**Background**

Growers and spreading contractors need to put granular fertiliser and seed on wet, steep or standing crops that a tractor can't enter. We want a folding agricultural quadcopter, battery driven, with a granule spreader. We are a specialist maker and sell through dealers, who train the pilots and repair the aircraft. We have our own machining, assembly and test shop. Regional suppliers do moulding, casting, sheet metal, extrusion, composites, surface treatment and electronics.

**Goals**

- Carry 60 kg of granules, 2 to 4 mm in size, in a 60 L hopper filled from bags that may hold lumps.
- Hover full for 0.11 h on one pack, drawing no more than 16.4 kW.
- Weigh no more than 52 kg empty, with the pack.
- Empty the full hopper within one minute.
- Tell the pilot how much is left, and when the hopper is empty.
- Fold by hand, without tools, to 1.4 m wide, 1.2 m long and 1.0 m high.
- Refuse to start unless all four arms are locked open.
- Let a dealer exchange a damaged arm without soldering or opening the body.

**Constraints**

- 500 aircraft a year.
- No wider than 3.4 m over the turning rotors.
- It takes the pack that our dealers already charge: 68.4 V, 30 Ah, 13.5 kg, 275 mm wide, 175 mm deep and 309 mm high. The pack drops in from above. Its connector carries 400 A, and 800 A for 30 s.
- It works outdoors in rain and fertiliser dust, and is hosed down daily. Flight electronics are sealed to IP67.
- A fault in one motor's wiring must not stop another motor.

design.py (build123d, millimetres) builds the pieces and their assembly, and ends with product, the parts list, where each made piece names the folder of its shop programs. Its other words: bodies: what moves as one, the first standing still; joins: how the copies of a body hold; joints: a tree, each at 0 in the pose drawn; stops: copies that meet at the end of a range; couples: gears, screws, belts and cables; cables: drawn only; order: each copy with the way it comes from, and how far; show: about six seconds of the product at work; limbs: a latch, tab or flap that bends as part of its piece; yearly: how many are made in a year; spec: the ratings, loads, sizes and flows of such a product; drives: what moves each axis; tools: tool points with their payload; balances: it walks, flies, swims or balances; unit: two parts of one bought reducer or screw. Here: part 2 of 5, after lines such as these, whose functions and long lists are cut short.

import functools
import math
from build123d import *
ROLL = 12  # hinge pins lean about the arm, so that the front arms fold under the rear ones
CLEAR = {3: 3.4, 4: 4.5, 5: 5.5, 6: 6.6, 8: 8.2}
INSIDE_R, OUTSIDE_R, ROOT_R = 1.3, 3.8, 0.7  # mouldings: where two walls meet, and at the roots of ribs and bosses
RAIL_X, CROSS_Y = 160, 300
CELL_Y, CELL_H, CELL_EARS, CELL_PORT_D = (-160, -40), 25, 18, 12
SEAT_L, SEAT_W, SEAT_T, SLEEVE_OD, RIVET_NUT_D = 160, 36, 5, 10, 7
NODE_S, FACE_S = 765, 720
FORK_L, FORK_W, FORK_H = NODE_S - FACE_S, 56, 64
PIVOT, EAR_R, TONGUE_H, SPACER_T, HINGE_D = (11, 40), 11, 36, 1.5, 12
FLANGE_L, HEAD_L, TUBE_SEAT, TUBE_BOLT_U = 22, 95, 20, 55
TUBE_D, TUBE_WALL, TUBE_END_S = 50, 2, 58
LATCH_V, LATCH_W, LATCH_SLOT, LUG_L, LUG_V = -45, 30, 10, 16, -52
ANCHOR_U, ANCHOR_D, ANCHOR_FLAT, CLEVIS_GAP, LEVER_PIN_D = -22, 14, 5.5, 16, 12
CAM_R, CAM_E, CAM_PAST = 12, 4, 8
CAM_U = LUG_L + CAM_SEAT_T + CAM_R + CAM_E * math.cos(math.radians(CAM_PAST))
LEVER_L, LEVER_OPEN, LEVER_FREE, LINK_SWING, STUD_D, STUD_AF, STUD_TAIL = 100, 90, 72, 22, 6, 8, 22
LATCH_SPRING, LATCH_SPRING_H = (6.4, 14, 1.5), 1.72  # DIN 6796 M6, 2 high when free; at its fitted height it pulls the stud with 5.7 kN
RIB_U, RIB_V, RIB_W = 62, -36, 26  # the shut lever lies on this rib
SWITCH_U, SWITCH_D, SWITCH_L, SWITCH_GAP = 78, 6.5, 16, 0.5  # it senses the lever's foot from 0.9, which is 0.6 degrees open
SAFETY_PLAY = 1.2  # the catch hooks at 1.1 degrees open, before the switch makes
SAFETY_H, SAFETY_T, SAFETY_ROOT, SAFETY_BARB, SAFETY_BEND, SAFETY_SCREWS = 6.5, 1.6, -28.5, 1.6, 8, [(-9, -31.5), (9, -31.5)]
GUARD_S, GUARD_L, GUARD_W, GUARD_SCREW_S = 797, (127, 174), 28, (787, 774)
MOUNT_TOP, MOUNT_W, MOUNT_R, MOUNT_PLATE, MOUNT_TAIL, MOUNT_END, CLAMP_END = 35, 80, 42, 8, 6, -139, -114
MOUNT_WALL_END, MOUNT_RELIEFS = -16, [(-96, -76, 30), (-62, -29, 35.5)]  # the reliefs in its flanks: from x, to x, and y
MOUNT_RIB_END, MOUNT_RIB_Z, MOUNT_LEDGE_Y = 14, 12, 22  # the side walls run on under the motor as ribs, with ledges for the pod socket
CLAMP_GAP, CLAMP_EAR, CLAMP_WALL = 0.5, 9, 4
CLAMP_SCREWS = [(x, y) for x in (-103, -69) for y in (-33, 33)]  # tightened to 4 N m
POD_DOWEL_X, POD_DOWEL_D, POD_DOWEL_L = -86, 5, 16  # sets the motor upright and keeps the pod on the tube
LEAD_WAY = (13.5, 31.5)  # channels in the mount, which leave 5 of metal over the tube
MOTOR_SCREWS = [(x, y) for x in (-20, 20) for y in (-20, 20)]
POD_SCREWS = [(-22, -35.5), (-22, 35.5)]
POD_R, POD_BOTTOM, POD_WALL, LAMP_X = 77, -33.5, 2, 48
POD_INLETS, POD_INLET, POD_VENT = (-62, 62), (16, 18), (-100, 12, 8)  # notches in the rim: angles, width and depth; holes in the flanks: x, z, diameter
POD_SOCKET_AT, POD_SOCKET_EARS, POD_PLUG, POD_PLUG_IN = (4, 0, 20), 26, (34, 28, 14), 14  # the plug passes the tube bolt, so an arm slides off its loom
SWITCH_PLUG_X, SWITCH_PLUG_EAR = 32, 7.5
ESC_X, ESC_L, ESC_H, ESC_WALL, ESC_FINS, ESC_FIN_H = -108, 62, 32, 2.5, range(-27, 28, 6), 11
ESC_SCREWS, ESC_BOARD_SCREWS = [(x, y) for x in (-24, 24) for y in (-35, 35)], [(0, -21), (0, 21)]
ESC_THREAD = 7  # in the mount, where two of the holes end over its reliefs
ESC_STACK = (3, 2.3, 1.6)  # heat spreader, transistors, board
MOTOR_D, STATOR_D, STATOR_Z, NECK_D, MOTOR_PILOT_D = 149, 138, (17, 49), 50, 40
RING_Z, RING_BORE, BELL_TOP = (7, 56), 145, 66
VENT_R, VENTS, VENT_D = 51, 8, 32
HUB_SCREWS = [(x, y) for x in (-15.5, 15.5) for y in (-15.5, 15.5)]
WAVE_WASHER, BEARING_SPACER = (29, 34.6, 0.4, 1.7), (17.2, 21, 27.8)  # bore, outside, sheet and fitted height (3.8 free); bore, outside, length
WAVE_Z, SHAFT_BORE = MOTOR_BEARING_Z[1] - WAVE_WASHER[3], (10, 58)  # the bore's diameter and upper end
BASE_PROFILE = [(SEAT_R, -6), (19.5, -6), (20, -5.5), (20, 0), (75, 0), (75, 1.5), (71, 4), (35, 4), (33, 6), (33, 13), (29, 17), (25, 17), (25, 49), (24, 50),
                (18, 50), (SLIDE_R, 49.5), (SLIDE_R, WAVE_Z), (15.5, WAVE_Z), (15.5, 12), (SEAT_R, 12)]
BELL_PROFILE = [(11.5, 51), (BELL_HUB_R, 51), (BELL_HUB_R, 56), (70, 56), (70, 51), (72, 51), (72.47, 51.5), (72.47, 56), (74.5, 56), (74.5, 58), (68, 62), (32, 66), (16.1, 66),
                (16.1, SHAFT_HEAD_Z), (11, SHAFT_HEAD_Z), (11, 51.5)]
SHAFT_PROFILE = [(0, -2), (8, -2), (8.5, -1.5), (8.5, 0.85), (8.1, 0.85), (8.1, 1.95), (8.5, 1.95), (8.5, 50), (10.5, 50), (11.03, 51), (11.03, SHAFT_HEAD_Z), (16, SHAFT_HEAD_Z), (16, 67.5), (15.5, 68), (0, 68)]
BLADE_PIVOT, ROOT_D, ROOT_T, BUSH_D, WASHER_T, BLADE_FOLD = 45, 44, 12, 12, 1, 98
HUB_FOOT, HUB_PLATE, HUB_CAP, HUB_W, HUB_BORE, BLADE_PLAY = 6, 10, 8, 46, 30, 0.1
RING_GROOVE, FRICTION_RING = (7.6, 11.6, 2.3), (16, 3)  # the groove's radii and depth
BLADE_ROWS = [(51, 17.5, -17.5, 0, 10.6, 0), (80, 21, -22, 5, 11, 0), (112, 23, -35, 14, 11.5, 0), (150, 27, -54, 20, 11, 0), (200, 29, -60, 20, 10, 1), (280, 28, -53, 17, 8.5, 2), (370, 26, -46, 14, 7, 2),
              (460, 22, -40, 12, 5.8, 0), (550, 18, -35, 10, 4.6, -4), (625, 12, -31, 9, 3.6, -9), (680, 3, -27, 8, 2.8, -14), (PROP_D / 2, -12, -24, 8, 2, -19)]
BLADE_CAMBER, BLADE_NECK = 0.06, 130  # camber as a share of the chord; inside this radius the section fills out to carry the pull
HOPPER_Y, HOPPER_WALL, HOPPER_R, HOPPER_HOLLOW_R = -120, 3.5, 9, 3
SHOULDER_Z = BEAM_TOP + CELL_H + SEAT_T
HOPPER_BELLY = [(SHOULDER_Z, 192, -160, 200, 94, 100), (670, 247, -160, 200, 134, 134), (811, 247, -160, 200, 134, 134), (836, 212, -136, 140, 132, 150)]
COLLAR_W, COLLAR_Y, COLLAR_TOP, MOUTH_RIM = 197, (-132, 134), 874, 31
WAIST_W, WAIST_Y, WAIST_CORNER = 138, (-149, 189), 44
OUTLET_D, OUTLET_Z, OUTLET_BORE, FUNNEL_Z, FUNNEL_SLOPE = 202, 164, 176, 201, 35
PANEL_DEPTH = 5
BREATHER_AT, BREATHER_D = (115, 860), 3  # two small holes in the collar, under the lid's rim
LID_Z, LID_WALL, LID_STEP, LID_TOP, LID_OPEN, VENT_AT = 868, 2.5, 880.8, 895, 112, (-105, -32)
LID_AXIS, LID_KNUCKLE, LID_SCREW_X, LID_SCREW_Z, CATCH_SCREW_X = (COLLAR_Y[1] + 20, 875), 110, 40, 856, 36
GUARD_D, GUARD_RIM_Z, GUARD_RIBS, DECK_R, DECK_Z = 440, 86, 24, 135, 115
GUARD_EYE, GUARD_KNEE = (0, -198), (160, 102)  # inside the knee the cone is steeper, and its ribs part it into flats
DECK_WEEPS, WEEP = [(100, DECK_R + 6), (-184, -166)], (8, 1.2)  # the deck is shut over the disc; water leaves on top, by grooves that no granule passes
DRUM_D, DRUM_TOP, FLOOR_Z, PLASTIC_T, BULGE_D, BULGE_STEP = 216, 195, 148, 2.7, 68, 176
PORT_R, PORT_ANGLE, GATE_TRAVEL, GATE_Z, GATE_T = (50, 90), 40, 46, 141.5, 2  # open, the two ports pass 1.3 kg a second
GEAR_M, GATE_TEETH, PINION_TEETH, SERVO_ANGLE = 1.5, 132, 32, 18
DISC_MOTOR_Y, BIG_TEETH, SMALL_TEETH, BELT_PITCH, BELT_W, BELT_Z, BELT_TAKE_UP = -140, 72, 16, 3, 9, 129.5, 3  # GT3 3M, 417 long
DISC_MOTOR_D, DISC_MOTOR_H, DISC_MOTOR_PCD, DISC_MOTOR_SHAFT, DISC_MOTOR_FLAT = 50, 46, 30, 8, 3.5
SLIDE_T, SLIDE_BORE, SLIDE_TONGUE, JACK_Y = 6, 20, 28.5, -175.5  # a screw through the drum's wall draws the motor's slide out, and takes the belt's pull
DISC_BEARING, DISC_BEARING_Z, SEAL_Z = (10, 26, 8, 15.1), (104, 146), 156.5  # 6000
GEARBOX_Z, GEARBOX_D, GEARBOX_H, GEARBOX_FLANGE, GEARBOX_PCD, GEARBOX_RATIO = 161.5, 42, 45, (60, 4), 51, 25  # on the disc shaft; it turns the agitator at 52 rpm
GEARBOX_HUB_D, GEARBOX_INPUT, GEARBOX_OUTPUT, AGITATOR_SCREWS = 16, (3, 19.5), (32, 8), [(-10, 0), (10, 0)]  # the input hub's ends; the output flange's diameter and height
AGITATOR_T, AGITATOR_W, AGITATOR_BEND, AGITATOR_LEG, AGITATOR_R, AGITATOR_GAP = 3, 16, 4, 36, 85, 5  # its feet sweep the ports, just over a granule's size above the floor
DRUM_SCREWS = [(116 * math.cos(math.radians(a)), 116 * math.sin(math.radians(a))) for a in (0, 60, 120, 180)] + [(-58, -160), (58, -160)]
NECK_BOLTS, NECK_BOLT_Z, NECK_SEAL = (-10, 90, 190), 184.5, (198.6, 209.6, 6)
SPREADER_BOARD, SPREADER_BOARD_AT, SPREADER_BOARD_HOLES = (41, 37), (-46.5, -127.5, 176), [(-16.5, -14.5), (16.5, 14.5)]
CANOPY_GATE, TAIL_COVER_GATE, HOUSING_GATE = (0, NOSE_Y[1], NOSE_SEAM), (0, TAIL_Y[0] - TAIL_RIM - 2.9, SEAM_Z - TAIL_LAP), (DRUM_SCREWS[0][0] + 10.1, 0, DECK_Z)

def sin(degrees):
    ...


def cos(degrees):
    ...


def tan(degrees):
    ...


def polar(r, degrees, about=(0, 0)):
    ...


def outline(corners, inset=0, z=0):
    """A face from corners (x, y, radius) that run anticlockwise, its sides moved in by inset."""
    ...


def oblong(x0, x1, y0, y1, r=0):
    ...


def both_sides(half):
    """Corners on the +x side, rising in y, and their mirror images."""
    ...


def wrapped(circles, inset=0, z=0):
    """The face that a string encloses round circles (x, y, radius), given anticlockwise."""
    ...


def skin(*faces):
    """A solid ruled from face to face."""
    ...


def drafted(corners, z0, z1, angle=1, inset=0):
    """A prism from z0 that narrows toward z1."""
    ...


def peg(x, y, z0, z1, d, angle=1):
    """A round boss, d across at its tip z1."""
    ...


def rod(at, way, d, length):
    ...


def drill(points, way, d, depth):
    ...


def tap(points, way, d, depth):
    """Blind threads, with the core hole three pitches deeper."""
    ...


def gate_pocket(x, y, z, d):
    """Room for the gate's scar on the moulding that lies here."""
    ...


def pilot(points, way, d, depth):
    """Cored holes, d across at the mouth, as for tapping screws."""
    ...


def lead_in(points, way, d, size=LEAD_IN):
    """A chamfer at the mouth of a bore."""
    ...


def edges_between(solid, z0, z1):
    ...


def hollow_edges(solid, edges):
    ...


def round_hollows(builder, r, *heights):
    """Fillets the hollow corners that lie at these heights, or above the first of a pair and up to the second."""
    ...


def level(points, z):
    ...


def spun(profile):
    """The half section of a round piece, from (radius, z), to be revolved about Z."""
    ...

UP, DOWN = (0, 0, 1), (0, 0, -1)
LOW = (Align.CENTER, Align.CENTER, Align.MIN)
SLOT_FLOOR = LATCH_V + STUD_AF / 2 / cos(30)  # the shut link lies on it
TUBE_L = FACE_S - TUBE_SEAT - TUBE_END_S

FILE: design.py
def make_arm_tube():
    """Of its two holes for the pod's dowel, the left arms use one and the right arms the other."""
    with BuildPart() as tube:
        add(rod((0, 0, 0), (1, 0, 0), TUBE_D, TUBE_L))
        drill([(0, 0, 0)], (1, 0, 0), TUBE_D - 2 * TUBE_WALL, TUBE_L)
        drill([(TUBE_BOLT_U - TUBE_SEAT, 0, -TUBE_D)], UP, CLEAR[5], 2 * TUBE_D)
        drill([(SWITCH_U - TUBE_SEAT, -TUBE_D, 0)], (0, 1, 0), SWITCH_D + 0.5, 2 * TUBE_D)
        for s in (-1, 1):
            drill([(FACE_S - TUBE_SEAT + POD_DOWEL_X, 0, 0)], (0, s * sin(ROLL), cos(ROLL)), POD_DOWEL_D + 0.1, TUBE_D)
    return tube.part


LINER_PROFILE = [(20.5, 0), (22.9, 0), (22.9, 55), (22.2, 56), (20.5, 56)]


def make_tube_liner():
    """Backs the tube under the motor clamp."""
    with BuildPart() as liner:
        revolve(spun(LINER_PROFILE))
        drill([(0, 0, -POD_DOWEL_X - TUBE_END_S)], (1, 0, 0), POD_DOWEL_D + 0.1, TUBE_D)
    return liner.part


BOLT_R = HINGE_D / 2 - 0.02
HINGE_BOLT_PROFILE = [(0, -FORK_H + 0.2), (BOLT_R - 0.3, -FORK_H + 0.2), (BOLT_R, -FORK_H + 0.6), (BOLT_R, -0.4), (BOLT_R + 0.4, 0), (9, 0), (9, 3), (8, 4), (0, 4)]


def make_hinge_bolt():
    with BuildPart() as bolt:
        revolve(spun(HINGE_BOLT_PROFILE))
        tap([(0, 0, -FORK_H + 0.2)], UP, 6, 12)
    return bolt.part


def pin_profile(d):
    r, half = d / 2 - 0.02, LATCH_W / 2
    return [(0, -half), (r - 0.5, -half), (r, 0.5 - half), (r, half - 0.5), (r - 0.5, half), (0, half)]


def make_latch_pin():
    """The stud slides through it, and the spring washers bear on its flat."""
    with BuildPart() as pin:
        revolve(spun(pin_profile(ANCHOR_D)))
        extrude(outline(oblong(-ANCHOR_D, -ANCHOR_FLAT, -ANCHOR_D, ANCHOR_D)), CLEVIS_GAP / 2 - 0.5, both=True, mode=Mode.SUBTRACT)
        drill([(-ANCHOR_D, 0, 0)], (1, 0, 0), STUD_D + 0.1, 2 * ANCHOR_D)
    return pin.part


def make_lever_pin():
    with BuildPart() as pin:
        revolve(spun(pin_profile(LEVER_PIN_D)))
        drill([(-LEVER_PIN_D, 0, 0)], (1, 0, 0), STUD_D, 2 * LEVER_PIN_D)
    return pin.part


STUD_L = round(CAM_U - ANCHOR_U) + STUD_TAIL + 5
STUD_HEX, STUD_THREADS = (STUD_TAIL + 9, STUD_L - 13), (16, 12)  # from the tail; threads at the tail and at the tip


def make_latch_stud():
    """Its tip is set in the lever pin with thread lock. The lock nut on its tail is tightened 200 degrees past snug, with the lever shut."""
    r = STUD_D / 2
    with BuildPart() as stud:
        revolve(spun([(0, 0), (r - 0.5, 0), (r, 0.5), (r, STUD_L - 0.5), (r - 0.5, STUD_L), (0, STUD_L)]))
        with BuildSketch(Plane.XY.offset(STUD_HEX[0])):
            RegularPolygon(STUD_AF / 2, 6, major_radius=False)
        extrude(amount=STUD_HEX[1] - STUD_HEX[0])
    return stud.part


def make_latch_spring():
    """Conical spring washer, at its fitted height; its inner edge stands on z = 0."""
    bore, outside, t = LATCH_SPRING
    with BuildPart() as washer:
        revolve(spun([(bore / 2, 0), (outside / 2, LATCH_SPRING_H - t), (outside / 2, LATCH_SPRING_H), (bore / 2, t)]))
    return washer.part


LEVER_FOOT, LEVER_BACK = RIB_V - LATCH_V, 0  # from the lever's pin: its underside on the rib, and its back under the safety catch
LEVER_WINDOW = (HEAD_L + SAFETY_H - CAM_U - 16, HEAD_L + SAFETY_H - CAM_U + 0.3)


def make_latch_lever():
    """About its pin. The cam has passed dead centre when the foot lies on the arm head; the safety catch then hooks through the window."""
    cam, half, grip = polar(CAM_E, 180 + CAM_PAST), LATCH_W / 2, 11
    with BuildPart() as lever:
        with BuildSketch():
            with Locations(cam):
                Circle(CAM_R)
            add(outline([(cam[0], cam[1] - CAM_R), (6, cam[1] - CAM_R, 10), (40, LEVER_BACK, 30), (72, LEVER_BACK, 30), (LEVER_L, 5, 1.5), (LEVER_L, 10, 1.5), (56, 7, 6), (50, LEVER_FOOT, 6),
                         (12, LEVER_FOOT, 10), (2, cam[1] + CAM_R, 6), (cam[0], cam[1] + CAM_R)]))
        extrude(amount=half, both=True)
        extrude(Plane.XZ * outline([(-20, -half), (14, -half, 20), (50, -grip, 20), (LEVER_L, -grip, 3), (LEVER_L, grip, 3), (50, grip, 20), (14, half, 20), (-20, half)]), 20, both=True, mode=Mode.INTERSECT)
        extrude(Plane.XZ * outline(oblong(-30, SLOT_FLOOR - LATCH_V, -LATCH_SLOT / 2, LATCH_SLOT / 2, 4.5)), 20, both=True, mode=Mode.SUBTRACT)  # its end stops the open lever
        extrude(Plane.XZ * outline(oblong(*LEVER_WINDOW, -6.5, 6.5, 2.2)), 20, both=True, mode=Mode.SUBTRACT)
        drill([(0, 0, -LATCH_W)], UP, LEVER_PIN_D, 2 * LATCH_W)
    return lever.part


SAFETY_HOOK, SAFETY_UNDER = LATCH_V + LEVER_BACK - SAFETY_PLAY, SAFETY_H - SAFETY_T


def safety_relief():
    """Room under the tongue; its sides lean 4 degrees, for the mould shuts off there."""
    return drafted(oblong(-5, 5, SAFETY_HOOK - 9, SAFETY_ROOT + 0.4), -1, SAFETY_UNDER, 4)


def make_safety_catch():
    """On the end of the arm head's rib: z points out along the arm, y at the tube. A thumb bends the tongue back to free the lever."""
    under, hook, inner = SAFETY_UNDER, SAFETY_HOOK, -TUBE_D / 2 - 0.6
    with BuildPart() as catch:
        add(drafted(oblong(-RIB_W / 2, RIB_W / 2, RIB_V + 0.5, inner, 1.5), 0, 2.5, 1))
        add(drafted(oblong(-4, 4, SAFETY_ROOT - 0.2, inner), 0, SAFETY_H, 1))
        add(safety_relief(), mode=Mode.SUBTRACT)
        tongue = [(SAFETY_ROOT + 1, under), (SAFETY_ROOT + 1, SAFETY_H), (hook, SAFETY_H), (hook, SAFETY_H + SAFETY_BARB + 0.3), (hook - 0.8, SAFETY_H + SAFETY_BARB + 0.3), (hook - 5, SAFETY_H), (hook - 8, SAFETY_H), (hook - 8, under)]
        extrude(Plane.YZ * outline(tongue), 3.8, both=True)
        drill(level(SAFETY_SCREWS, 0), UP, CLEAR[3], 3)
    return catch.part


GUARD_SCREWS = [(GUARD_S - s, 0) for s in GUARD_SCREW_S]


def guard_body(length, t):
    body = drafted(oblong(0, length, -GUARD_W / 2, GUARD_W / 2, 6), -bool(t), 50, 3, t)
    return body & Solid.extrude(Plane.XZ.offset(-GUARD_W) * outline([(-5, -5), (length + 5, -5), (length + 5, 20), (-5, 48)], t), (0, -2 * GUARD_W, 0))


def guard_relief(length):
    """Room for the hinge."""
    return Solid.extrude(Plane.XZ.offset(-2 * GUARD_W) * outline([(30, -1), (length + 40, -1), (length + 40, 15), (length, 15), (32, 9)]), (0, -4 * GUARD_W, 0))


def make_hinge_guard(length):
    """Stands on the node and reaches over the hinge."""
    with BuildPart() as guard:
        add(guard_body(length, 0))
        add(guard_body(length, 2), mode=Mode.SUBTRACT)
        round_hollows(guard, 1, (10, 50))
        bosses = Solid.fuse(*[peg(x, y, 50, 0, 11, 0.6) for x, y in GUARD_SCREWS], drafted(oblong(0, GUARD_SCREWS[1][0], -3.8, 3.8), 50, 0, 0.6)).solid()
        add(guard_body(length, 1) & bosses.fillet(1, hollow_edges(bosses, bosses.edges())))
        add([peg(x, y, 50, 3, 8, 0.6) for x, y in GUARD_SCREWS], mode=Mode.SUBTRACT)
        drill(level(GUARD_SCREWS, 0), UP, CLEAR[4], 3)
        add(guard_relief(length), mode=Mode.SUBTRACT)
    return guard.part


def make_front_hinge_guard():
    return make_hinge_guard(GUARD_L[0])


def make_rear_hinge_guard():
    return make_hinge_guard(GUARD_L[1])


# Motor pod

POD_SOCKET_SCREWS = [(POD_SOCKET_AT[0], s * POD_SOCKET_EARS) for s in (-1, 1)]
SWITCH_PLUG_SCREW = (SWITCH_PLUG_X - SWITCH_PLUG_EAR, 0)
RELIEF_TOP = MOUNT_TOP - 11


def make_motor_mount():
    side, under = MOUNT_W / 2, MOUNT_TOP - MOUNT_PLATE
    with BuildPart() as mount:
        extrude(outline([(MOUNT_END, -side, 6), (MOUNT_R, -side, side - 2), (MOUNT_R, side, side - 2), (MOUNT_END, side, 6)], z=CLAMP_GAP), MOUNT_TOP - CLAMP_GAP)
        for x, y, z in ((MOUNT_WALL_END, 50, MOUNT_RIB_Z), (MOUNT_WALL_END, LEAD_WAY[1], POD_SOCKET_AT[2]), (MOUNT_WALL_END, MOUNT_LEDGE_Y, under), (MOUNT_RIB_END, 50, under)):
            extrude(outline(oblong(x, 60, -y, y)), z, mode=Mode.SUBTRACT)  # steps down to the ribs, the ledges and the plate
        extrude(outline(oblong(-TUBE_END_S, 0, -LEAD_WAY[1], LEAD_WAY[1], 6.5)), under, mode=Mode.SUBTRACT)
        extrude(outline(oblong(-150, CLAMP_END, -50, 50)), MOUNT_TOP - MOUNT_TAIL, mode=Mode.SUBTRACT)
        for x0, x1, y in MOUNT_RELIEFS:
            for s in (-1, 1):
                extrude(outline(oblong(x0, x1, *sorted((s * y, s * 60)), 6.5)), RELIEF_TOP, mode=Mode.SUBTRACT)
        drill([(-TUBE_END_S, 0, 0)], (-1, 0, 0), TUBE_D, 100)
        extrude(outline(oblong(-54, -30, -LEAD_WAY[1], LEAD_WAY[1], 6.5)), MOUNT_TOP, mode=Mode.SUBTRACT)  # leads rise here
        for y0, y1 in (LEAD_WAY, (-LEAD_WAY[1], -LEAD_WAY[0])):
            extrude(outline(oblong(-101, -36.5, y0, y1, 6.5), z=under), MOUNT_PLATE, mode=Mode.SUBTRACT)  # and run to the controller here
        drill([(0, 0, 0)], UP, MOTOR_PILOT_D + 0.1, MOUNT_TOP)
        lead_in([(0, 0, MOUNT_TOP)], DOWN, MOTOR_PILOT_D + 0.1)
        drill(level(MOTOR_SCREWS, 0), UP, CLEAR[5], MOUNT_TOP)
        drill([(POD_DOWEL_X, 0, MOUNT_TOP)], DOWN, POD_DOWEL_D - 0.02, POD_DOWEL_L)
        tap(level(CLAMP_SCREWS, CLAMP_GAP), UP, 5, 13)
        tap(level(POD_SCREWS, CLAMP_GAP), UP, 4, 11)
        tap(level(POD_SOCKET_SCREWS, POD_SOCKET_AT[2]), UP, 3, 9)
        drill([(*SWITCH_PLUG_SCREW, under)], UP, 3, MOUNT_PLATE)
        tap([(ESC_X + x, y, MOUNT_TOP) for x, y in ESC_SCREWS], DOWN, 4, ESC_THREAD)
    return mount.part


def plug_section(play=0):
    """Two corners are cut, which keys the plug."""
    w, h = POD_PLUG[1] / 2, POD_PLUG[2] / 2
    return outline(both_sides([(w - 4, -h, 1), (w, 4 - h, 1), (w, h, 1)]), -play)


POD_SOCKET_AXIS, POD_SOCKET_X = -POD_PLUG[2] / 2 - 2, (-12, 20)


def make_pod_socket():
    """Hangs under the motor mount by its flange, with its mouth toward the tube. It is on the speed controller's leads."""
    (mouth, back), w = POD_SOCKET_X, POD_PLUG[1] / 2 + 2
    with BuildPart() as socket:
        extrude(outline(oblong(mouth, back, -w, w, 1)), 2 * POD_SOCKET_AXIS)
        extrude(outline(oblong(-4.5, 4.5, -POD_SOCKET_EARS - 4.5, POD_SOCKET_EARS + 4.5, 4)), -3)
        extrude(Pos(mouth, 0, POD_SOCKET_AXIS) * (Plane.YZ * plug_section(-0.02)), POD_PLUG_IN, mode=Mode.SUBTRACT)
        drill([(0, y, 0) for _, y in POD_SOCKET_SCREWS], DOWN, CLEAR[3], 3)
    return socket.part


def make_pod_plug():
    """From its mating face. It ends an arm's loom, and its seal grips in the socket. Its latch is left out"""
    with BuildPart() as plug:
        extrude(Plane.YZ * plug_section(), -POD_PLUG[0])
    return plug.part


def make_switch_plug():
    """Plug and socket on the arm switch's lead, screwed under the motor mount by the socket's ear."""
    with BuildPart() as plug:
        extrude(outline(oblong(-4, 4, -13, 13, 1.5)), -7)
        extrude(outline(oblong(-SWITCH_PLUG_EAR - 4, 0, -4, 4, 3)), -2)
        drill([(-SWITCH_PLUG_EAR, 0, 0)], DOWN, CLEAR[3], 2)
    return plug.part


CLAMP_L = -CLAMP_END - TUBE_END_S


def clamp_section():
    with BuildSketch() as section:
        Circle(TUBE_D / 2 + CLAMP_WALL)
        Rectangle(MOUNT_W - 2, 2 * CLAMP_EAR)
        Circle(TUBE_D / 2, mode=Mode.SUBTRACT)
        split(bisect_by=Plane.XZ.offset(CLAMP_GAP))
    return section.sketch


def make_clamp_cap():
    with BuildPart() as cap:
        extrude(Plane.YZ.offset(CLAMP_END) * clamp_section(), CLAMP_L, dir=(1, 0, 0))
        drill(level(CLAMP_SCREWS, 0), DOWN, CLEAR[5], CLAMP_EAR)
    return cap.part


def pod_body(t):
    tail = CLAMP_END - 6
    plan = lambda x, r, half, end, corner: [(x, 0, r), (end + corner, half - corner, corner), (end + corner, corner - half, corner)]
    return skin(wrapped(plan(0, POD_R, 46, tail, 8), t, MOUNT_TOP + bool(t)), wrapped(plan(0, POD_R - 1, 45, tail + 1, 8), t, 0), wrapped(plan(4, POD_R - 8, 43, tail + 1.5, 8), t, -14),
                wrapped(plan(LAMP_X - 18, 36, 20, tail + 2.5, 8), t * 0.6, POD_BOTTOM + t))


def pod_notch():
    """Room for the tube and the mount."""
    tail = MOUNT_TOP - MOUNT_TAIL
    return Solid.extrude(Plane.YZ.offset(CLAMP_END + 3) * outline(both_sides([(25.5, -26, 25), (28.4, tail - 2.5, 2), (41, tail - 1.5), (42, tail + 14.5)])), (-50, 0, 0))


def pod_inlets():
    (width, depth), rim = POD_INLET, MOUNT_TOP
    notch = outline(both_sides([(width / 2 - 2, rim - depth, 4), (width / 2, rim + 5)]))
    return [Solid.extrude(Plane.YZ.offset(POD_R - 8) * notch, (12, 0, 0)).rotate(Axis.Z, a) for a in POD_INLETS]


def make_pod_cover(drilled=True):
    with BuildPart() as cover:
        add(pod_body(0))
        add(pod_body(POD_WALL), mode=Mode.SUBTRACT)
        round_hollows(cover, INSIDE_R, POD_BOTTOM + POD_WALL)
        add([pod_body(1) & peg(x, y, POD_BOTTOM, CLAMP_GAP, 12) for x, y in POD_SCREWS])
        add([peg(x, y, POD_BOTTOM, CLAMP_GAP - 3, 8.5) for x, y in POD_SCREWS], mode=Mode.SUBTRACT)
        drill(level(POD_SCREWS, CLAMP_GAP), DOWN, CLEAR[4], 3)
        drill([(LAMP_X, 0, POD_BOTTOM)], UP, 20, POD_WALL)
        drill([(-80, 0, POD_BOTTOM)], UP, 6, POD_WALL)  # drain
        add([pod_notch(), *pod_inlets()], mode=Mode.SUBTRACT)
        if drilled:
            drill([(POD_VENT[0], -POD_R, POD_VENT[1])], (0, 1, 0), POD_VENT[2], 2 * POD_R)
    return cover.part


LAMP_WELL, VENT_WELL = 7, 4  # the depth of the groove that the snap fingers stand in


def stem_well(depth):
    """A ring groove that gives the fingers their length."""
    return Solid.revolve(spun([(7.9, -depth), (10.9, -depth), (10.9, 0), (7.9, 0)]), 360, Axis.Z)


def barbed_stem(wall, well):
    """Four fingers that snap through a hole of 20 in a wall."""
    stem = Solid.revolve(spun([(8.9, -well), (9.9, -well), (9.9, wall + 0.02), (10.4, wall + 0.02), (9.6, 8), (8.9, 8)]), 360, Axis.Z)
    return stem - [Solid.make_box(30, 5, well + 9, Plane((-15, -2.5, -well))).rotate(Axis.Z, a) for a in (45, 135)]


def make_navigation_lamp():
    with BuildPart() as lamp:
        Cylinder(19, 16, align=(Align.CENTER, Align.CENTER, Align.MAX))
        fillet(lamp.edges().sort_by(Axis.Z)[0], 12)
        add(stem_well(LAMP_WELL), mode=Mode.SUBTRACT)
        add(barbed_stem(POD_WALL, LAMP_WELL))
    return lamp.part


def make_controller_case(drilled=True):
    """The speed controller's heat sink. The controller is screwed to its ceiling, into two webs between the fins."""
    plan = oblong(-ESC_L / 2, ESC_L / 2, -MOUNT_W / 2, MOUNT_W / 2, 7)
    with BuildPart() as case:
        add(drafted(plan, 0, ESC_H, 1.5))
        add([drafted(oblong(-27, 27, y - 1.2, y + 1.2), ESC_H - 1, ESC_H + ESC_FIN_H, 2) for y in ESC_FINS])
        add([drafted(oblong(x - 3.2, x + 3.2, y - 6, y + 6), ESC_H - 1, ESC_H + ESC_FIN_H, 1) for x, y in ESC_BOARD_SCREWS])
        add(drafted(plan, -1, ESC_H - ESC_WALL, 2, ESC_WALL - 0.2), mode=Mode.SUBTRACT)
        for x, y in ESC_SCREWS:
            corner = oblong(*sorted((x - math.copysign(4.2, x), 2 * x)), *sorted((y - math.copysign(4.2, y), 2 * y)), 4)
            add(drafted(plan, 0, ESC_H - 1, 1.5, 1) & drafted(corner, 0, ESC_H, -2, -2))
            add(drafted(corner, 4, ESC_H + 1, -2), mode=Mode.SUBTRACT)
        drill(level(ESC_SCREWS, 0), UP, CLEAR[4], 4)
        if drilled:
            tap(level(ESC_BOARD_SCREWS, ESC_H - ESC_WALL), UP, 3, 9)
    return case.part


def make_speed_controller():
    """From the face that lies on the case, in thermal paste. All twelve transistors bear on the heat spreader, and the capacitors hang under the board."""
    spreader, transistor, laminate = ESC_STACK
    plan = oblong(-27, 27, -25, 25, 2)
    with BuildPart() as board:
        extrude(outline(plan), spreader)
        with Locations((0, 0, spreader)):
            with GridLocations(13, 12, 4, 3):
                Box(11, 10, transistor, align=LOW)
        add([rod(p, UP, 7, transistor) for p in level(ESC_BOARD_SCREWS, spreader)])
        extrude(outline(plan, z=spreader + transistor), laminate)
        with Locations(*[(-17, y, sum(ESC_STACK)) for y in (-16.5, 0, 16.5)]):
            Cylinder(8, 20, align=LOW)
        drill(level(ESC_BOARD_SCREWS, 0), UP, CLEAR[3], sum(ESC_STACK))
    return board.part


def ring_of(r, count, first=0):
    return [polar(r, first + k * 360 / count) for k in range(count)]


def make_motor_base():
    with BuildPart() as base:
        revolve(spun(BASE_PROFILE))
        drill(level(ring_of(VENT_R, VENTS), 0), UP, VENT_D, 5)
        tap(level(MOTOR_SCREWS, 0), UP, 5, 9)
    return base.part


def make_motor_bell():
    with BuildPart() as bell:
        revolve(spun(BELL_PROFILE))
        drill(level(ring_of(VENT_R, VENTS), BELL_TOP), DOWN, VENT_D, BELL_TOP - RING_Z[1])
        drill(level(HUB_SCREWS, BELL_TOP), DOWN, 5, BELL_TOP)
    return bell.part


def make_motor_shaft():
    with BuildPart() as shaft:
        revolve(spun(SHAFT_PROFILE))
        drill([(0, 0, SHAFT_BORE[1])], DOWN, SHAFT_BORE[0], BELL_TOP)
    return shaft.part


def make_stator():
    low, high, r = *STATOR_Z, STATOR_D / 2
    with BuildPart() as stator:
        revolve(spun([(NECK_D / 2 + 0.02, low), (r - 20, low), (r - 19, low - 5), (r - 4, low - 5), (r - 3, low), (r, low), (r, high), (r - 3, high), (r - 4, high + 5), (r - 19, high + 5), (r - 20, high),
                      (r - 25, high), (r - 25, low + 6), (29, low + 6), (29, high), (NECK_D / 2 + 0.02, high)]))
        with BuildSketch():
            with PolarLocations(r - 8, 36):
                Rectangle(20, 1.6)
        extrude(amount=BELL_TOP, mode=Mode.SUBTRACT)
    return stator.part


def make_magnet_ring():
    with BuildPart() as ring:
        revolve(spun([(RING_BORE / 2, RING_Z[0]), (MOTOR_D / 2, RING_Z[0]), (MOTOR_D / 2, RING_Z[1]), (RING_BORE / 2, RING_Z[1])]))
        with BuildSketch(Plane.XY.offset(STATOR_Z[0])):
            with PolarLocations(STATOR_D / 2 + 2.3, 42):
                Rectangle(3.2, 8)
        extrude(amount=STATOR_Z[1] - STATOR_Z[0])
    return ring.part


def make_wave_washer():
    bore, outside, t, high = WAVE_WASHER
    wave = lambda d: Edge.make_spline([(*polar(d / 2, a), (high - t) / 2 * (1 + cos(3 * a))) for a in range(0, 360, 10)], periodic=True)
    with BuildPart() as washer:
        extrude(Face.make_surface_from_curves(wave(bore), wave(outside)), amount=t, dir=UP)
    return washer.part


BEARING_COVER_PROFILE = [(0, 0), (19.5, 0), (19.5, 1.5), (17.75, 1.5), (17.7, 6), (17.1, 6.8), (15.2, 6.8), (15, 1.5), (0, 1.5)]


def make_bearing_cover():
    with BuildPart() as cover:
        revolve(spun(BEARING_COVER_PROFILE))
    return cover.part


EXTERNAL_CIRCLIP_T = 1  # ring thickness
EXTERNAL_CIRCLIP_LUG = 3.8  # height of the lugs, across the ring
EXTERNAL_CIRCLIP_B = 2.3  # ring's width opposite the gap
EXTERNAL_CIRCLIP_HOLE = 1.7  # plier holes
EXTERNAL_CIRCLIP_WIDE = 3.4  # width of a lug, along the ring
EXTERNAL_CIRCLIP_GROOVE = 16.2  # groove diameter
EXTERNAL_CIRCLIP_GAP = 3.3  # gap between the lugs, fitted


def make_external_circlip_ring():
    inner = EXTERNAL_CIRCLIP_GROOVE / 2  # it sits on the groove's floor
    across = EXTERNAL_CIRCLIP_GAP / 2 + EXTERNAL_CIRCLIP_WIDE / 2  # from the middle to a plier hole
    with BuildPart() as ring:
        with BuildSketch() as flat:
            with Locations((0, 0.2 * EXTERNAL_CIRCLIP_B)):
                Circle(inner + 0.8 * EXTERNAL_CIRCLIP_B)  # off centre: the ring thins towards its lugs
            with Locations((-across, -0.6 * inner), (across, -0.6 * inner)):
                Rectangle(EXTERNAL_CIRCLIP_WIDE, inner + EXTERNAL_CIRCLIP_LUG, align=(Align.CENTER, Align.MAX))
            Circle(inner + EXTERNAL_CIRCLIP_LUG, mode=Mode.INTERSECT)
            Circle(inner, mode=Mode.SUBTRACT)
            Rectangle(EXTERNAL_CIRCLIP_GAP, inner + 2 * EXTERNAL_CIRCLIP_LUG, align=(Align.CENTER, Align.MAX), mode=Mode.SUBTRACT)
            fillet(flat.vertices(), 0.15 * EXTERNAL_CIRCLIP_B)
            down = math.sqrt((inner + EXTERNAL_CIRCLIP_LUG - EXTERNAL_CIRCLIP_HOLE) ** 2 - across**2)
            with Locations((-across, -down), (across, -down)):
                Circle(EXTERNAL_CIRCLIP_HOLE / 2, mode=Mode.SUBTRACT)  # for the pliers
        extrude(amount=EXTERNAL_CIRCLIP_T)
    return ring.part


# Propeller

HUB_GAP = ROOT_T + 2 * WASHER_T + BLADE_PLAY
HUB_PLAN = [(s * BLADE_PIVOT, 0, HUB_W / 2) for s in (1, -1)]  # both plates back the whole of each root
HUB_BLOCK = oblong(-21.5, 21.5, -HUB_W / 2, HUB_W / 2, 4)


def make_lower_propeller_clamp():
    with BuildPart() as clamp:
        extrude(outline(HUB_BLOCK), HUB_FOOT + HUB_PLATE + HUB_GAP)  # also stops the folded blades
        extrude(wrapped(HUB_PLAN, z=HUB_FOOT), HUB_PLATE)
        drill([(0, 0, 0)], UP, 32.1, 2)
        lead_in([(0, 0, 0)], UP, 32.1)
        drill([(0, 0, 0)], UP, HUB_BORE, 40)
        drill(level(HUB_SCREWS, 0), UP, CLEAR[5], 40)
        drill([(s * BLADE_PIVOT, 0, 0) for s in (-1, 1)], UP, 8, 40)
    return clamp.part


def make_upper_propeller_clamp():
    with BuildPart() as clamp:
        extrude(wrapped(HUB_PLAN), HUB_CAP)
        drill([(0, 0, 0)], UP, HUB_BORE, HUB_CAP)
        drill(level(HUB_SCREWS, 0), UP, CLEAR[5], HUB_CAP)
        drill([(s * BLADE_PIVOT, 0, 0) for s in (-1, 1)], UP, CLEAR[8], HUB_CAP)
    return clamp.part


def blade_camber(row, f):
    """The point of a section's mean line at the share f of its chord."""
    r, lead, trail, angle, _, droop = row
    y = lead + (trail - lead) * f
    return Vector(r - BLADE_PIVOT, y, droop + y * tan(angle) + min(max(r - BLADE_ROWS[0][0], 0) / BLADE_NECK, 1) * 4 * BLADE_CAMBER * (lead - trail) * f * (1 - f))


def blade_section(row):
    shares, nose = (0, 0.04, 0.13, 0.3, 0.5, 0.75, 1), (0, 0.5, 0.82, 1, 0.88, 0.52, 0)
    edge = 0.6 + 3.6 * max(BLADE_NECK - row[0], 0) / (BLADE_NECK - BLADE_ROWS[0][0])
    top, bottom = ([blade_camber(row, f) + Vector(0, 0, side * (edge + (row[4] / 2 - edge) * n)) for f, n in zip(shares, nose)] for side in (1, -1))
    along = [f ** 0.7 for f in shares]
    return Wire([Edge.make_spline(top, parameters=along), Edge.make_line(top[-1], bottom[-1]), Edge.make_spline(bottom, parameters=along), Edge.make_line(bottom[0], top[0])])


@functools.cache
def make_anticlockwise_blade():
    """56 x 24 inch, about its pivot; a pair lifts 290 N at 1750 rpm and 550 N at 2400. Carbon-fibre shell on a foam core, solid at the root."""
    inner, outer, depth = RING_GROOVE
    with BuildPart() as blade:
        add(Solid.make_loft([blade_section(row) for row in BLADE_ROWS]))
        revolve(spun([(0, -ROOT_T / 2), (ROOT_D / 2, -ROOT_T / 2), (ROOT_D / 2 + 0.3, -2), (ROOT_D / 2 + 0.3, 2), (ROOT_D / 2, ROOT_T / 2), (0, ROOT_T / 2)]))
        revolve(spun([(inner, ROOT_T / 2 - depth), (outer, ROOT_T / 2 - depth), (outer, ROOT_T / 2), (inner, ROOT_T / 2)]), mode=Mode.SUBTRACT)  # for the friction ring
        drill([(0, 0, -ROOT_T)], UP, BUSH_D + 0.1, 2 * ROOT_T)
    return blade.part


def make_clockwise_blade():
    with BuildPart() as blade:
        add(make_anticlockwise_blade())
        mirror(about=Plane.XZ, mode=Mode.REPLACE)
    return blade.part


BUSH_PROFILE = [(4.1, 0), (BUSH_D / 2 - 0.3, 0), (BUSH_D / 2, 0.3), (BUSH_D / 2, HUB_GAP - 0.3), (BUSH_D / 2 - 0.3, HUB_GAP), (4.1, HUB_GAP)]


def make_blade_bush():
    with BuildPart() as bush:
        revolve(spun(BUSH_PROFILE))
    return bush.part


# Hopper and lid

def octagon(w, front, rear, front_flat, rear_flat, front_slope=0.75, rear_slope=1.15, r=0):
    return both_sides([(front_flat, front, r), (w, front + (w - front_flat) * front_slope, r), (w, rear - (w - rear_flat) * rear_slope, r), (rear_flat, rear, r)])


def collar_plan(r=20):
    return octagon(COLLAR_W, *COLLAR_Y, COLLAR_W - 60, COLLAR_W - 30, 0.75, 1, r)


def softened(solid, t):
    """A convex block with its edges rounded, less the wall t."""
    core = Solid.make_box(1000, 1000, 1000, Plane((-500, -500, 0)))
    for face in solid.faces():
        core = core.split(Plane(face.center() - face.normal_at() * HOPPER_R, z_dir=face.normal_at()), Keep.BOTTOM)
    return core.offset_3d([], HOPPER_R - t, kind=Kind.ARC)

def hopper_panels():
    """Each sunk panel: the plane of its face and its corners."""
    _, w, front, _, flat, _ = HOPPER_BELLY[1]
    slant = Vector(w - flat, (w - flat) * 0.75, 0)
    panels = [(Plane((0, front, 0), x_dir=(1, 0, 0), z_dir=(0, -1, 0)), oblong(-98, 98, 688, 787, 20))]
    for s in (-1, 1):
        panels.append((Plane((s * (flat + slant.X / 2), front + slant.Y / 2, 0), x_dir=(slant.X, s * slant.Y, 0), z_dir=(s * slant.Y, -slant.X, 0)), oblong(-44, 44, 684, 794, 20)))
        panels.append((Plane((s * 52, WAIST_Y[0], 0), x_dir=(1, 0, 0), z_dir=(0, -1, 0)), oblong(-23, 23, 342, 580, 12)))
    return panels


@functools.cache
def hopper_blocks():
    belly = skin(*[outline(octagon(*row), z=z) for z, *row in HOPPER_BELLY])
    collar = skin(*[outline(collar_plan(0), z=z) for z in (790, COLLAR_TOP)])
    return {t: [softened(belly, t), softened(collar, t)] for t in (0, HOPPER_WALL)}


@functools.cache
def hopper_body(t):
    """The closed moulding's outside, or with the wall t its inside."""
    waist = octagon(WAIST_W, *WAIST_Y, WAIST_W - WAIST_CORNER, WAIST_W - WAIST_CORNER, 1, 1, 25)
    r, knee = OUTLET_D / 2 - t, FUNNEL_Z + t * tan(45 - FUNNEL_SLOPE / 2)
    blocks = hopper_blocks()[t]
    with BuildPart() as body:
        add(skin(outline(waist, t, OUTLET_Z - 1), outline(waist, t, SHOULDER_Z + 30)))
        funnel = [(0, OUTLET_Z + t), (r, OUTLET_Z + t, HOPPER_R - t), (r, knee, 6 + t), (260, knee + (260 - r) * tan(FUNNEL_SLOPE)), (260, 700), (0, 700)]
        revolve(Plane.XZ * outline(funnel), mode=Mode.INTERSECT)
        fillet(edges_between(body.part, FUNNEL_Z + 14, 330), HOPPER_R - t)
        add(blocks)
        for plane, corners in hopper_panels():
            add(skin(plane * outline(corners, -1 - 0.41 * t, 1 - t), plane * outline(corners, PANEL_DEPTH - 0.41 * t, -PANEL_DEPTH - t)), mode=Mode.SUBTRACT)
        fillet(hollow_edges(body.solid(), edges_between(body.part, 335, HOPPER_BELLY[-1][0] + 1)), HOPPER_HOLLOW_R + t)
    return body.part


def hopper_holes():
    """Place, direction and diameter of each hole that is drilled after moulding."""
    holes = [((s * RAIL_X, y - HOPPER_Y, SHOULDER_Z), UP, SLEEVE_OD + 2) for s in (-1, 1) for y in CELL_Y]
    holes += [((*polar(OUTLET_D / 2, a), NECK_BOLT_Z), (-cos(a), -sin(a), 0), RIVET_NUT_D) for a in NECK_BOLTS]
    holes += [((s * LID_SCREW_X, COLLAR_Y[1], LID_SCREW_Z), (0, -1, 0), CLEAR[4]) for s in (-1, 1)]
    holes += [((s * BREATHER_AT[0], COLLAR_Y[0], BREATHER_AT[1]), (0, 1, 0), BREATHER_D) for s in (-1, 1)]
    return holes + [((s * CATCH_SCREW_X, COLLAR_Y[0], LID_SCREW_Z), (0, 1, 0), CLEAR[4]) for s in (-1, 1)]


def make_hopper():
    outside, inside = hopper_body(0), hopper_body(HOPPER_WALL)
    with BuildPart() as hopper:
        add(outside)
        add(inside, mode=Mode.SUBTRACT)
        extrude(outline(collar_plan(40), MOUTH_RIM, COLLAR_TOP - 10), 20, mode=Mode.SUBTRACT)
        drill([(0, 0, OUTLET_Z - 1)], UP, OUTLET_BORE, 10)
        for at, way, d in hopper_holes():
            drill([Vector(at) - Vector(way)], way, d, 8)
    return hopper.part


def lid_body(t):
    plan = collar_plan()
    body = skin(outline(plan, t - 5.5, LID_Z - bool(t)), outline(plan, t - 5, LID_STEP - t)).fuse(skin(outline(plan, 22 + t / 2, LID_STEP - t - 1), outline(plan, 28 + t / 2, LID_TOP - t)))
    trough = both_sides([(112, -92, 20), (136, -32, 20), (112, 28, 20)])
    return body - skin(outline(trough, 6 - t / 2, LID_TOP - 6 - t), outline(trough, -1 - t / 2, LID_TOP + 1 - t))


SEAL_INSET, LID_PIN_D, CLAW_GAP = (7, 21), 5, 4.4


def make_lid(drilled=True):
    """Its ears are claws: forced past the stop, the lid comes off its pins unbroken."""
    plan, (y, z) = collar_plan(), LID_AXIS
    with BuildPart() as lid:
        add(lid_body(0))
        add(drafted(plan, LID_Z, LID_Z + LID_WALL, 2, -8))
        for s in (-1, 1):
            add(drafted(oblong(*sorted((s * (LID_KNUCKLE / 2 + 0.3), s * (LID_KNUCKLE / 2 + 4.3))), COLLAR_Y[1] - 20, y + 8), LID_Z, z + 12, 0.6))
        add(lid_body(LID_WALL), mode=Mode.SUBTRACT)
        for inset in (SEAL_INSET[0] - 1.6, SEAL_INSET[1] - 0.2):  # two ribs hold the seal
            add(drafted(plan, LID_STEP - 1, COLLAR_TOP + 2.5, 1, inset) - drafted(plan, COLLAR_TOP + 2, LID_STEP, 1, inset + 1.8))
        drill([(*VENT_AT, LID_TOP)], DOWN, 20, 10)
        if drilled:
            drill([(-LID_KNUCKLE, y, z)], (1, 0, 0), LID_PIN_D + 0.2, 2 * LID_KNUCKLE)
            extrude(Plane.YZ * outline(oblong(y, y + 10, z - CLAW_GAP / 2, z + CLAW_GAP / 2)), LID_KNUCKLE, both=True, mode=Mode.SUBTRACT)
    return lid.part


def make_lid_seal():
    """From the lid's ceiling down. Its lip is drawn as it lies on the collar; free, it hangs 2 lower, and 20 N shut the lid."""
    plan, (outer, inner), drop = collar_plan(), SEAL_INSET, COLLAR_TOP - 0.2 - LID_STEP + LID_WALL
    lip = lambda t: skin(outline(plan, outer + 2 + t, -1.7), outline(plan, outer + 9 + t, drop))
    with BuildPart() as seal:
        extrude(outline(plan, outer), -1.8)
        add(lip(0))
        add(lip(3), mode=Mode.SUBTRACT)
        extrude(outline(plan, outer + 3, -1.8), 0.2)
        extrude(outline(plan, inner), -2, mode=Mode.SUBTRACT)
    return seal.part


def make_breather_vent(wall):
    with BuildPart() as vent:
        with BuildSketch():
            RegularPolygon(21, 6)
        extrude(amount=5)
        Cylinder(14, 10, align=LOW)
        drill([(0, 0, 10)], DOWN, 18, 4)
        add(stem_well(VENT_WELL).rotate(Axis.X, 180), mode=Mode.SUBTRACT)
        add(barbed_stem(wall, VENT_WELL).rotate(Axis.X, 180))
    return vent.part


SCREEN_T, SCREEN_SKIRT, SCREEN_PLAY, SCREEN_GRID, SCREEN_BAR = 3, 12, 1.5, (15, 62), 5  # it holds back lumps over 10


def make_lump_screen():
    """Its skirt reaches into the hopper's mouth.."""
    skirt = MOUTH_RIM + SCREEN_PLAY
    with BuildPart() as screen:
        add(drafted(collar_plan(30), SCREEN_T, 0, 1, SEAL_INSET[1] + 3))
        add(drafted(collar_plan(40), 0, -SCREEN_SKIRT, 3, skirt) - drafted(collar_plan(40), -SCREEN_SKIRT, 0, 0.6, skirt + 2.2))
        add([drafted(oblong(skirt + 1 - COLLAR_W, COLLAR_W - skirt - 1, y - 1, y + 1), 0, 2 - SCREEN_SKIRT) for y in (-SCREEN_GRID[1] / 2, SCREEN_GRID[1] / 2)])
        with BuildSketch():
            with GridLocations(*SCREEN_GRID, 18, 3):
                SlotOverall(SCREEN_GRID[1] - SCREEN_BAR, SCREEN_GRID[0] - SCREEN_BAR, rotation=90)
        extrude(amount=SCREEN_T, mode=Mode.SUBTRACT)
    return screen.part


def make_lid_hinge():
    """About the lid's axis."""
    back, foot = COLLAR_Y[1] - LID_AXIS[0], LID_SCREW_Z - LID_AXIS[1]
    with BuildPart() as hinge:
        extrude(outline(oblong(-65, 65, back, 14, 2), z=foot - 7), -5 - foot)
        extrude(outline(oblong(-LID_KNUCKLE / 2, LID_KNUCKLE / 2, -6, 6, 2), z=-12), 17)
        for s in (-1, 1):
            tap([(s * LID_KNUCKLE / 2, 0, 0)], (-s, 0, 0), 4, 12)
        tap([(s * LID_SCREW_X, back, foot) for s in (-1, 1)], (0, 1, 0), 4, 12)
    return hinge.part


def make_lid_pin():
    with BuildPart() as pin:
        revolve(spun([(0, -10), (1.6, -10), (2, -9.6), (2, 0), (LID_PIN_D / 2, 0), (LID_PIN_D / 2, 5), (4.5, 5), (4.5, 8.6), (4.1, 9), (0, 9)]))
        with BuildSketch(Plane.XY.offset(9)):
            RegularPolygon(1.25, 6, major_radius=False)
        extrude(amount=-2, mode=Mode.SUBTRACT)
    return pin.part


CATCH_BARB, CATCH_ROOT, CATCH_H, CATCH_T, CATCH_TIP, CATCH_BEND = LID_Z + LID_WALL + 0.1 - LID_SCREW_Z, -14, 11, 2, 6, 6


def make_lid_catch():
    """z stands out from the hopper's collar, y is up; the tongue bends to let the lid's rim go."""
    under = CATCH_H - CATCH_T
    with BuildPart() as catch:
        add(drafted(oblong(-48, 48, CATCH_ROOT - 2.5, 7, 4), CATCH_H, 0, 1))
        add(drafted(oblong(-23, 23, 0, 30, 4), CATCH_H, under, 1))
        relief = drafted(oblong(-26.5, 26.5, CATCH_ROOT, 12, 1.5), -1, under, 1)
        add(relief.fillet(0.8, relief.edges().group_by(Axis.Z)[-1]), mode=Mode.SUBTRACT)
        for s in (-1, 1):
            add(drafted(oblong(*sorted((s * 23, s * 25.5)), CATCH_ROOT + 1.5, 40, 1), CATCH_H + 1, under - 0.5, 1), mode=Mode.SUBTRACT)
            add(drafted(oblong(*sorted((s * 28.5, s * 45.5)), CATCH_ROOT, 4.7, 2), CATCH_H + 1, 3, 1), mode=Mode.SUBTRACT)
        round_hollows(catch, ROOT_R, 3)
        barb = outline([(CATCH_BARB, under + 0.5), (CATCH_BARB, CATCH_TIP), (CATCH_BARB + 0.8, CATCH_TIP), (CATCH_BARB + 9, under + 0.5)])
        for x in range(-18, 19, 6):
            extrude(Plane.YZ.offset(x) * barb, 0.7, both=True)
        drill([(s * CATCH_SCREW_X, 0, 0) for s in (-1, 1)], UP, CLEAR[4], 3)
    return catch.part


# Spreader

LOBE = both_sides([(72, -152, 14), (87, -90, 10), (62, -64, 5)])
PORTS = [middle + GATE_TRAVEL / 2 for middle in (0, 180)]
SERVO_AT = polar(GEAR_M * (GATE_TEETH + PINION_TEETH) / 2, SERVO_ANGLE - 90)
SERVO_EAR_Z = FLOOR_Z + 10.2
SERVO_HOLES = [(x, y) for x in (-34.85, 14.65) for y in (-5, 5)]
SERVO_SCREWS = [polar(y, SERVO_ANGLE + 90, polar(-x, SERVO_ANGLE, SERVO_AT)) for x, y in SERVO_HOLES]
DISC_MOTOR_SCREWS, GEARBOX_SCREWS = ring_of(DISC_MOTOR_PCD / 2, 4), ring_of(GEARBOX_PCD / 2, 3, 90)
SLIDE_Z = FLOOR_Z - PLASTIC_T - SLIDE_T
JACK_AT = (0, JACK_Y, SLIDE_Z + SLIDE_T / 2)
AGITATOR_Z = GEARBOX_Z + GEARBOX_H + 0.2 + GEARBOX_OUTPUT[1]
AGITATOR_DROP = AGITATOR_Z - FLOOR_Z - AGITATOR_GAP
SPREADER_POSTS = [(SPREADER_BOARD_AT[0] + x, SPREADER_BOARD_AT[1] + y) for x, y in SPREADER_BOARD_HOLES]
SOCKET_AT, DISC_SEAT_D = (-43, -151.4, FLOOR_Z + 16), DISC_BEARING[1] - 0.09


def drum_parts(z0, z1, inset, angle):
    """The drum, its drive housing and the motor's bulge as three drafted prisms, sized at z0."""
    taper = abs(z1 - z0) * tan(angle)
    return [peg(0, 0, z0, z1, DRUM_D - 2 * (inset + taper), angle), drafted(LOBE, z0, z1, angle, inset), peg(0, DISC_MOTOR_Y, z0, z1, BULGE_D - 2 * (inset + taper), angle)]


def guard_cone(t):
    r = GUARD_D / 2
    cone = Solid.revolve(Plane.XZ * outline([(0, GUARD_RIM_Z - 6 - bool(t)), (r - t, GUARD_RIM_Z - 6 - bool(t)), (r - t - 0.3, GUARD_RIM_Z - t, INSIDE_R * bool(t)),
                                             (GUARD_KNEE[0], GUARD_KNEE[1] - t), (DECK_R, DECK_Z - t), (0, DECK_Z - t)]), 360, Axis.Z)
    platform = [drafted(both_sides([(68, -170, 14), (90, -95, 10)]), DECK_Z - t, 92, -3, t), peg(0, DISC_MOTOR_Y, 92, DECK_Z - t, 78 - 2 * t, 3)]
    if t:
        return cone.fuse(*[block.fillet(INSIDE_R, block.edges().group_by(Axis.Z)[-1]) for block in platform])
    body = cone.fuse(*platform).solid()
    return body.fillet(INSIDE_R, hollow_edges(body, body.edges()))


def bearing_seat(z0, z1, bored):
    """For a 6000 bearing, from the mouth z0 to the shoulder z1. It is cored small and bored after moulding."""
    way = (0, 0, math.copysign(1, z1 - z0))
    if bored:
        drill([(0, 0, z0)], way, DISC_SEAT_D, abs(z1 - z0))
        lead_in([(0, 0, z0)], way, DISC_SEAT_D)
    else:
        pilot([(0, 0, z0)], way, DISC_SEAT_D - 0.5, abs(z1 - z0))


def chute(middle, z0, z1, inset, corner):
    """It lies under the gate's window over the whole of the window's travel."""
    half, taper = (PORT_ANGLE + GATE_TRAVEL) / 2 + 2, (z1 - z0) * tan(0.6)
    ring = peg(0, 0, z0, z1, 2 * (PORT_R[1] - inset - taper), 0.6) - peg(0, 0, z1, z0, 2 * (PORT_R[0] + inset), 0.6)
    duct = (ring & drafted([(0, 0), polar(160, middle - half), polar(160, middle + half)], z0, z1, 0.6, inset)).solid()
    return duct.fillet(corner, [e for e in duct.edges() if e.bounding_box().size.Z > 1 and abs(e.center().Y) > 1])


def make_spreader_guard(drilled=True):
    low = DISC_BEARING_Z[0]
    rib = skin(*[Plane.YZ.offset(x) * outline([(-1.3, z - 1), (1.3, z - 1), (0.9, z + 3), (-0.9, z + 3)]) for x, z in ((DECK_R + 4, DECK_Z - 2.1), GUARD_KNEE, (GUARD_D / 2 - 4, GUARD_RIM_Z + 1))])
    rib &= peg(0, 0, 80, 130, GUARD_D - 15, 3) - peg(0, 0, 130, 80, 2 * DECK_R + 10, 3)
    with BuildPart() as guard:
        add(guard_cone(0))
        add([rib.rotate(Axis.Z, a) for k in range(GUARD_RIBS) if abs((a := (k + 0.5) * 360 / GUARD_RIBS) - 270) > 30])
        add([rib.rotate(Axis.Z, 270 + a) - peg(0, 0, 130, 80, 368, 3) for a in (-22.5, -7.5, 7.5, 22.5)])
        add(peg(*GUARD_EYE, GUARD_RIM_Z, GUARD_RIM_Z + 13, 16, 2))
        add(guard_cone(PLASTIC_T), mode=Mode.SUBTRACT)
        add(peg(*GUARD_EYE, GUARD_RIM_Z + 14, GUARD_RIM_Z, 11, 2), mode=Mode.SUBTRACT)
        add([peg(0, 0, DECK_Z - 1, low - 2.5, 32), peg(0, 0, DECK_Z - 1, DECK_Z + 3, 31, 3), *[peg(x, y, DECK_Z - 1, DECK_Z - 13, 7.5) for x, y in DRUM_SCREWS]])
        add([chute(middle, DECK_Z - 1, GATE_Z - 0.05, -3.2, INSIDE_R + 2.2) for middle in (0, 180)])  # the gate slides on the chutes
        round_hollows(guard, INSIDE_R, DECK_Z)
        add([chute(middle, DECK_Z - 5, GATE_Z, -1, INSIDE_R) for middle in (0, 180)], mode=Mode.SUBTRACT)
        fillet([e for e in hollow_edges(guard.solid(), edges_between(guard.part, DECK_Z - PLASTIC_T - 0.1, DECK_Z - PLASTIC_T + 0.1)) if e.is_closed], ROOT_R)
        add(peg(0, 0, DECK_Z, DECK_Z + 2.5, DRUM_D - 5.6, 2) - peg(0, 0, DECK_Z + 3, DECK_Z, DRUM_D - 9.6, 2))  # centres the drum
        add([drafted(oblong(-WEEP[0] / 2, WEEP[0] / 2, *ends), DECK_Z - WEEP[1], DECK_Z + 3, -3) for ends in DECK_WEEPS], mode=Mode.SUBTRACT)
        bearing_seat(DECK_Z + 3, low, drilled)
        drill([(0, 0, low)], DOWN, 21, 5)
        pilot(level(DRUM_SCREWS, DECK_Z), DOWN, 2.9, 11.5)
        add(gate_pocket(*HOUSING_GATE, 10), mode=Mode.SUBTRACT)
    return guard.part
